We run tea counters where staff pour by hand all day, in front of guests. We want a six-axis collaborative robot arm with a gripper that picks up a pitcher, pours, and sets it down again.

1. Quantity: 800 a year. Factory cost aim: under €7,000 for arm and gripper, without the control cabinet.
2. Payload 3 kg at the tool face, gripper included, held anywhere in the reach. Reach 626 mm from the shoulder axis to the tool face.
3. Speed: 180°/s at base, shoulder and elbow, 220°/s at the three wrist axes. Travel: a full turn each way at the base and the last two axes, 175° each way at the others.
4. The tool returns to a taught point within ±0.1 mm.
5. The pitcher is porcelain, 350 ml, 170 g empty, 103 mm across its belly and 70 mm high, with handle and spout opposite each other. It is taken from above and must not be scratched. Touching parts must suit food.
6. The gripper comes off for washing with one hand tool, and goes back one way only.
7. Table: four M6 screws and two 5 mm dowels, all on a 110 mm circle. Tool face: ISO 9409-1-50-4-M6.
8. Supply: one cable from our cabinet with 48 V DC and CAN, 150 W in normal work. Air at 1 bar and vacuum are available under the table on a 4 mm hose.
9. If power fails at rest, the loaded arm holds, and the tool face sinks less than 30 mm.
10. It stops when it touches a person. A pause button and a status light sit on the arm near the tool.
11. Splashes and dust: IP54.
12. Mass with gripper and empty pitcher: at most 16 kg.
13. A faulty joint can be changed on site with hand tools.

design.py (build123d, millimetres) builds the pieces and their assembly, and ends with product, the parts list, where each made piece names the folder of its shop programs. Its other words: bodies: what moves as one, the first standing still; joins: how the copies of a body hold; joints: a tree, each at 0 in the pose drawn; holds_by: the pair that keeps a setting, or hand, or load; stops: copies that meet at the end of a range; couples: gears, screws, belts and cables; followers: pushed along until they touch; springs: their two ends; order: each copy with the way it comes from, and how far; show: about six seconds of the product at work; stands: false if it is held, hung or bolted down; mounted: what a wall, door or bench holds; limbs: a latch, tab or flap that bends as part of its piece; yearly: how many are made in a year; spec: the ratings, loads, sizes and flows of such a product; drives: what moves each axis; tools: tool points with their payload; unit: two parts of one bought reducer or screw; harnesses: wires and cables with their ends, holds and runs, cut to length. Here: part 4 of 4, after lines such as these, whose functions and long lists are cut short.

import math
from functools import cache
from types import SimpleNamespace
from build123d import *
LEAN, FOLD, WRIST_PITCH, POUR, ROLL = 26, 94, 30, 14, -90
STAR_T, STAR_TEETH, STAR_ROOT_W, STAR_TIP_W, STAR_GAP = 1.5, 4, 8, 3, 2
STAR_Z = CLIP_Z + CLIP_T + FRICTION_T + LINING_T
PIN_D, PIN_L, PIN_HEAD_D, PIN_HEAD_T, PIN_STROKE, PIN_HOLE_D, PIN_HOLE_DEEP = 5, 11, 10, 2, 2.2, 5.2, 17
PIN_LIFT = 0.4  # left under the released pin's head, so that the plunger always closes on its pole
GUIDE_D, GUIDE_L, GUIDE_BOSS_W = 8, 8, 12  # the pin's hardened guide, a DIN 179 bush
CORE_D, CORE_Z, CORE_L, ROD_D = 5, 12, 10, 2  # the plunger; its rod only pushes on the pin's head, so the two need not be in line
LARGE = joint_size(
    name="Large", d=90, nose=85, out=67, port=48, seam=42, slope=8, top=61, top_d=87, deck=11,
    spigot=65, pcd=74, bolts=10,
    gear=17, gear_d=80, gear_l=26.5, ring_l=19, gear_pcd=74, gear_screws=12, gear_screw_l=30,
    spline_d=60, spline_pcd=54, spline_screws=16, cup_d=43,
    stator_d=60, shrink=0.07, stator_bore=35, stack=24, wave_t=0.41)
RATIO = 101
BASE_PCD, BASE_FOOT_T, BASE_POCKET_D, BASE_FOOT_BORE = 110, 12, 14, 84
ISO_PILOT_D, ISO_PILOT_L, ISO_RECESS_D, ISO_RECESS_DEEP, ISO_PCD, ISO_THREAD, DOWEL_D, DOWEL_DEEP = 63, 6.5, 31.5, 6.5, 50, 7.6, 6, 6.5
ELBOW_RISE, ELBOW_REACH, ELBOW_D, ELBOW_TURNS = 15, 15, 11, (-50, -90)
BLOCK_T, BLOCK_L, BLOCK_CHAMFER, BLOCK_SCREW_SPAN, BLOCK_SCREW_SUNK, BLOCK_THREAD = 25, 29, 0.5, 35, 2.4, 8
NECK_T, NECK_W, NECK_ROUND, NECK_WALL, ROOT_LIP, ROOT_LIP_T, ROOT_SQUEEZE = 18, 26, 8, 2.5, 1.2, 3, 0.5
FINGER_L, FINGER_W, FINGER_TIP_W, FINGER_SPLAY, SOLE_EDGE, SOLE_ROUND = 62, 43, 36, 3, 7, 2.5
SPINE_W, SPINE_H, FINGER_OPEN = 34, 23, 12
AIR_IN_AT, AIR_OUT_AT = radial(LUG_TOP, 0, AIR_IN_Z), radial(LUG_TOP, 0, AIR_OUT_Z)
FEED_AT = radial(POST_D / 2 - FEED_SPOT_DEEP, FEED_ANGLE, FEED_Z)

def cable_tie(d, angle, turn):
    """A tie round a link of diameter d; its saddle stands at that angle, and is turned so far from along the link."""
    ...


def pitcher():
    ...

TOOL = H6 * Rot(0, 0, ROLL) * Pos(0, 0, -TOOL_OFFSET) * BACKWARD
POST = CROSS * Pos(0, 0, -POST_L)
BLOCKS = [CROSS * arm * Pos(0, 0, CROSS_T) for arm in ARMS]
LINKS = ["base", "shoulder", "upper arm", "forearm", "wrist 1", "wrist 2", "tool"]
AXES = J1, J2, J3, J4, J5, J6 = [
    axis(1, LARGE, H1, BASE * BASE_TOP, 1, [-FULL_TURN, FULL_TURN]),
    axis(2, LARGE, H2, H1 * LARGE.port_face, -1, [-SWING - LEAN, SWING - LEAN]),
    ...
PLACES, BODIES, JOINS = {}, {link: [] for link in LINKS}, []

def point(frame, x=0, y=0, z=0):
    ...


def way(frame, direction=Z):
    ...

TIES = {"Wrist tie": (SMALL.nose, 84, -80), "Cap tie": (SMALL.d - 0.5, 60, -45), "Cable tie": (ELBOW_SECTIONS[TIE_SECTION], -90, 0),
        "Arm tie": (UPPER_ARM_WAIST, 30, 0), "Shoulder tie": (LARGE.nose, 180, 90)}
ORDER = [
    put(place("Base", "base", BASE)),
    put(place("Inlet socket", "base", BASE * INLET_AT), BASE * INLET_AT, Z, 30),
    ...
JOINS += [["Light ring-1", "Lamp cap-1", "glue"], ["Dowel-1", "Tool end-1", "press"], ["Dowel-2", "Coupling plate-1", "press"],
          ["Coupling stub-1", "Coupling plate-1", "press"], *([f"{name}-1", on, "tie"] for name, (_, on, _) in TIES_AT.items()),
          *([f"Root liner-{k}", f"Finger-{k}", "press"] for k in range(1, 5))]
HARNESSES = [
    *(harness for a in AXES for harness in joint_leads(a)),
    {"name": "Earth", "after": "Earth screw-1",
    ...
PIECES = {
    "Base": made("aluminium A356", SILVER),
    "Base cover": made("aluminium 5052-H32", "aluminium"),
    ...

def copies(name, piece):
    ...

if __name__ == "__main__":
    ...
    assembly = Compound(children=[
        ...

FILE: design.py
        *copies("Cable tie", cable_tie(*TIES["Cable tie"])),  # Cable tie
        *copies("Wrist tie", cable_tie(*TIES["Wrist tie"])),  # Wrist tie
        *copies("Cap tie", cable_tie(*TIES["Cap tie"])),  # Cap tie
        *copies("Shoulder tie", cable_tie(*TIES["Shoulder tie"])),  # Shoulder tie
        *copies("Arm tie", cable_tie(*TIES["Arm tie"])),  # Arm tie
        *copies("Pitcher", pitcher()),  # Pitcher
    ])

FINGERS = [f"finger {k}" for k in range(1, 5)]

product = {
    "name": "Tea-serving six-axis collaborative arm with a soft gripper",
    "yearly": 800,
    "pieces": {name: piece if "bought" in piece else {"folder": name.lower().replace(" ", "_"), **piece} for name, piece in PIECES.items()},
    "bodies": BODIES,
    "joins": JOINS,
    "joints": [
        # the ranges are those of each axis alone; near the ends of J3 and J4 the controller must keep the links apart
        *({"name": a.name, "type": "hinge", "on": LINKS[a.n - 1], "moves": LINKS[a.n], "at": point(a.frame, z=a.j.gear_z + a.j.gear_l / 2),
           "axis": way(a.frame, (0, 0, a.sense)), "range": a.travel} for a in AXES),
        *({"name": a.rotor, "type": "hinge", "on": a.fixed, "moves": a.rotor, "at": point(a.deck), "axis": way(a.deck)} for a in AXES),
        # if the power fails at speed the star wheel slips between its washers: 2 x 0.35 x 89 N x 13.5 mm x 101 = 85 N m in a large joint,
        # and 33 in a small one; that is 1.6 times what J2 must hold, and well under the reducers' momentary 143 and 70 N m
        *({"name": a.star, "type": "hinge", "on": a.rotor, "moves": a.star, "at": point(a.deck, z=STAR_Z + STAR_T / 2), "axis": way(a.deck),
           "holds_by": a.has["friction washer"] + a.has["friction lining"]} for a in AXES),
        *({"name": name, "type": "slide", "on": a.fixed, "moves": name, "at": point(a.deck * a.j.brake_at, z=z), "axis": way(a.deck),
           "range": [0, PIN_STROKE]} for a in AXES for name, z in ((a.plunger, CORE_Z + CORE_L / 2), (a.pin, -GUIDE_L / 2)))],
    "followers": [{"joint": a.pin, "between": a.has["brake pin"] + a.has["solenoid plunger"], "toward": 1} for a in AXES],

    "couples": [{"follows": a.rotor, "drive": a.name, "ratio": RATIO * a.sense * (-1 if a.n < 3 else 1),
                 "between": a.has["wave generator"] + a.has["rigid ring"], "unit": True} for a in AXES],
    "stops": [{"joint": a.plunger, "at": at, "between": a.has["solenoid plunger"] + a.has["solenoid"]} for a in AXES for at in (0, PIN_STROKE)],
    "springs": [{"copy": a.has["brake spring"][0], "from": [a.fixed, point(a.deck * a.j.brake_at, z=-PIN_HOLE_DEEP)],
                 "to": [a.pin, point(a.deck * a.j.brake_at, z=PIN_LIFT - PIN_L)]} for a in AXES],
    "limbs": [{"name": name, "of": f"Finger-{k}", "box": [[-FINGER_W, -FINGER_W, BLOCK_L + 0.3], [FINGER_W, FINGER_W, BLOCK_L + FINGER_L + 1]],
               "at": point(at, NECK_T / 2, 0, BLOCK_L + 0.3), "axis": way(at, (0, 1, 0)), "range": [0, FINGER_OPEN]}
              for k, (name, at) in enumerate(zip(FINGERS, BLOCKS), 1)],
    "drives": [
        # lasting and peak torque are the reducers' limits; motor x 101 x 0.7 gives 55 and 18 N m without end
        # J2 holds 52 N m at full reach with 3 kg, gripper included: the reducer's 51 is a mean over the cycle, so the arm does not dwell there;
        # the next size of reducer is 90 across, and the housing's nose only 85
        *({"joint": a.name, "by": a.has["stator"] + a.has["magnet ring"], "brake": True,
           **({"rated": 51, "peak": 70, "speed": 180} if a.j is LARGE else {"rated": 14, "peak": 36, "speed": 220})} for a in AXES),
        # a solenoid's least push, at its full gap: 1.3 N hot on 41.5 V, 2.8 N cold on 48 V, against the spring's 0.56 N
        *({"joint": a.plunger, "by": a.has["solenoid"] + a.has["solenoid plunger"], "rated": 1.3, "peak": 2.8, "speed": 100} for a in AXES)],
    "tools": [{"on": "Tool end-1", "at": point(TOOL), "payload_kg": 3}],
    "harnesses": HARNESSES,
    "order": ORDER,
    "show": [
        {"move": {"J5": -10}, "seconds": 0.7},
        {"move": {"J2": -16, "J3": -24, "J4": -40, "J5": 90 - POUR}, "seconds": 1.3},
        {"move": {"J1": 60, "J2": 0, "J3": -24, "J4": -24, "J6": -180}, "seconds": 1.3},
        {"move": dict.fromkeys(FINGERS, FINGER_OPEN), "seconds": 0.4},
        {"move": dict.fromkeys(FINGERS, 0), "seconds": 0.4},
        {"move": {"J1": 0, "J2": -16, "J3": -24, "J4": -40, "J6": 0}, "seconds": 1.3},
        {"move": {"J2": 0, "J3": 0, "J4": 0, "J5": 0}, "seconds": 1.3}],
    "stands": False,
    "mounted": ["Base-1"],  # by four M6 screws of the table
    "spec": {"grams": 13800, "volts": 48, "watts": 150, "ip": 54, "mates": [["Base-1", f"PCD {BASE_PCD}"], ["Tool end-1", f"PCD {ISO_PCD}"]],
             "flows": [{"of": "air", "bar": 1, "bore": 2, "in": point(TOOL * AIR_IN_AT, z=ELBOW_RISE / 2), "out": point(TOOL * AIR_OUT_AT, z=ELBOW_RISE / 2)},
                       *({"of": "air", "bar": 1, "bore": 2, "in": point(POST * FEED_AT), "out": point(at, z=BLOCK_L)} for at in BLOCKS)]},
}
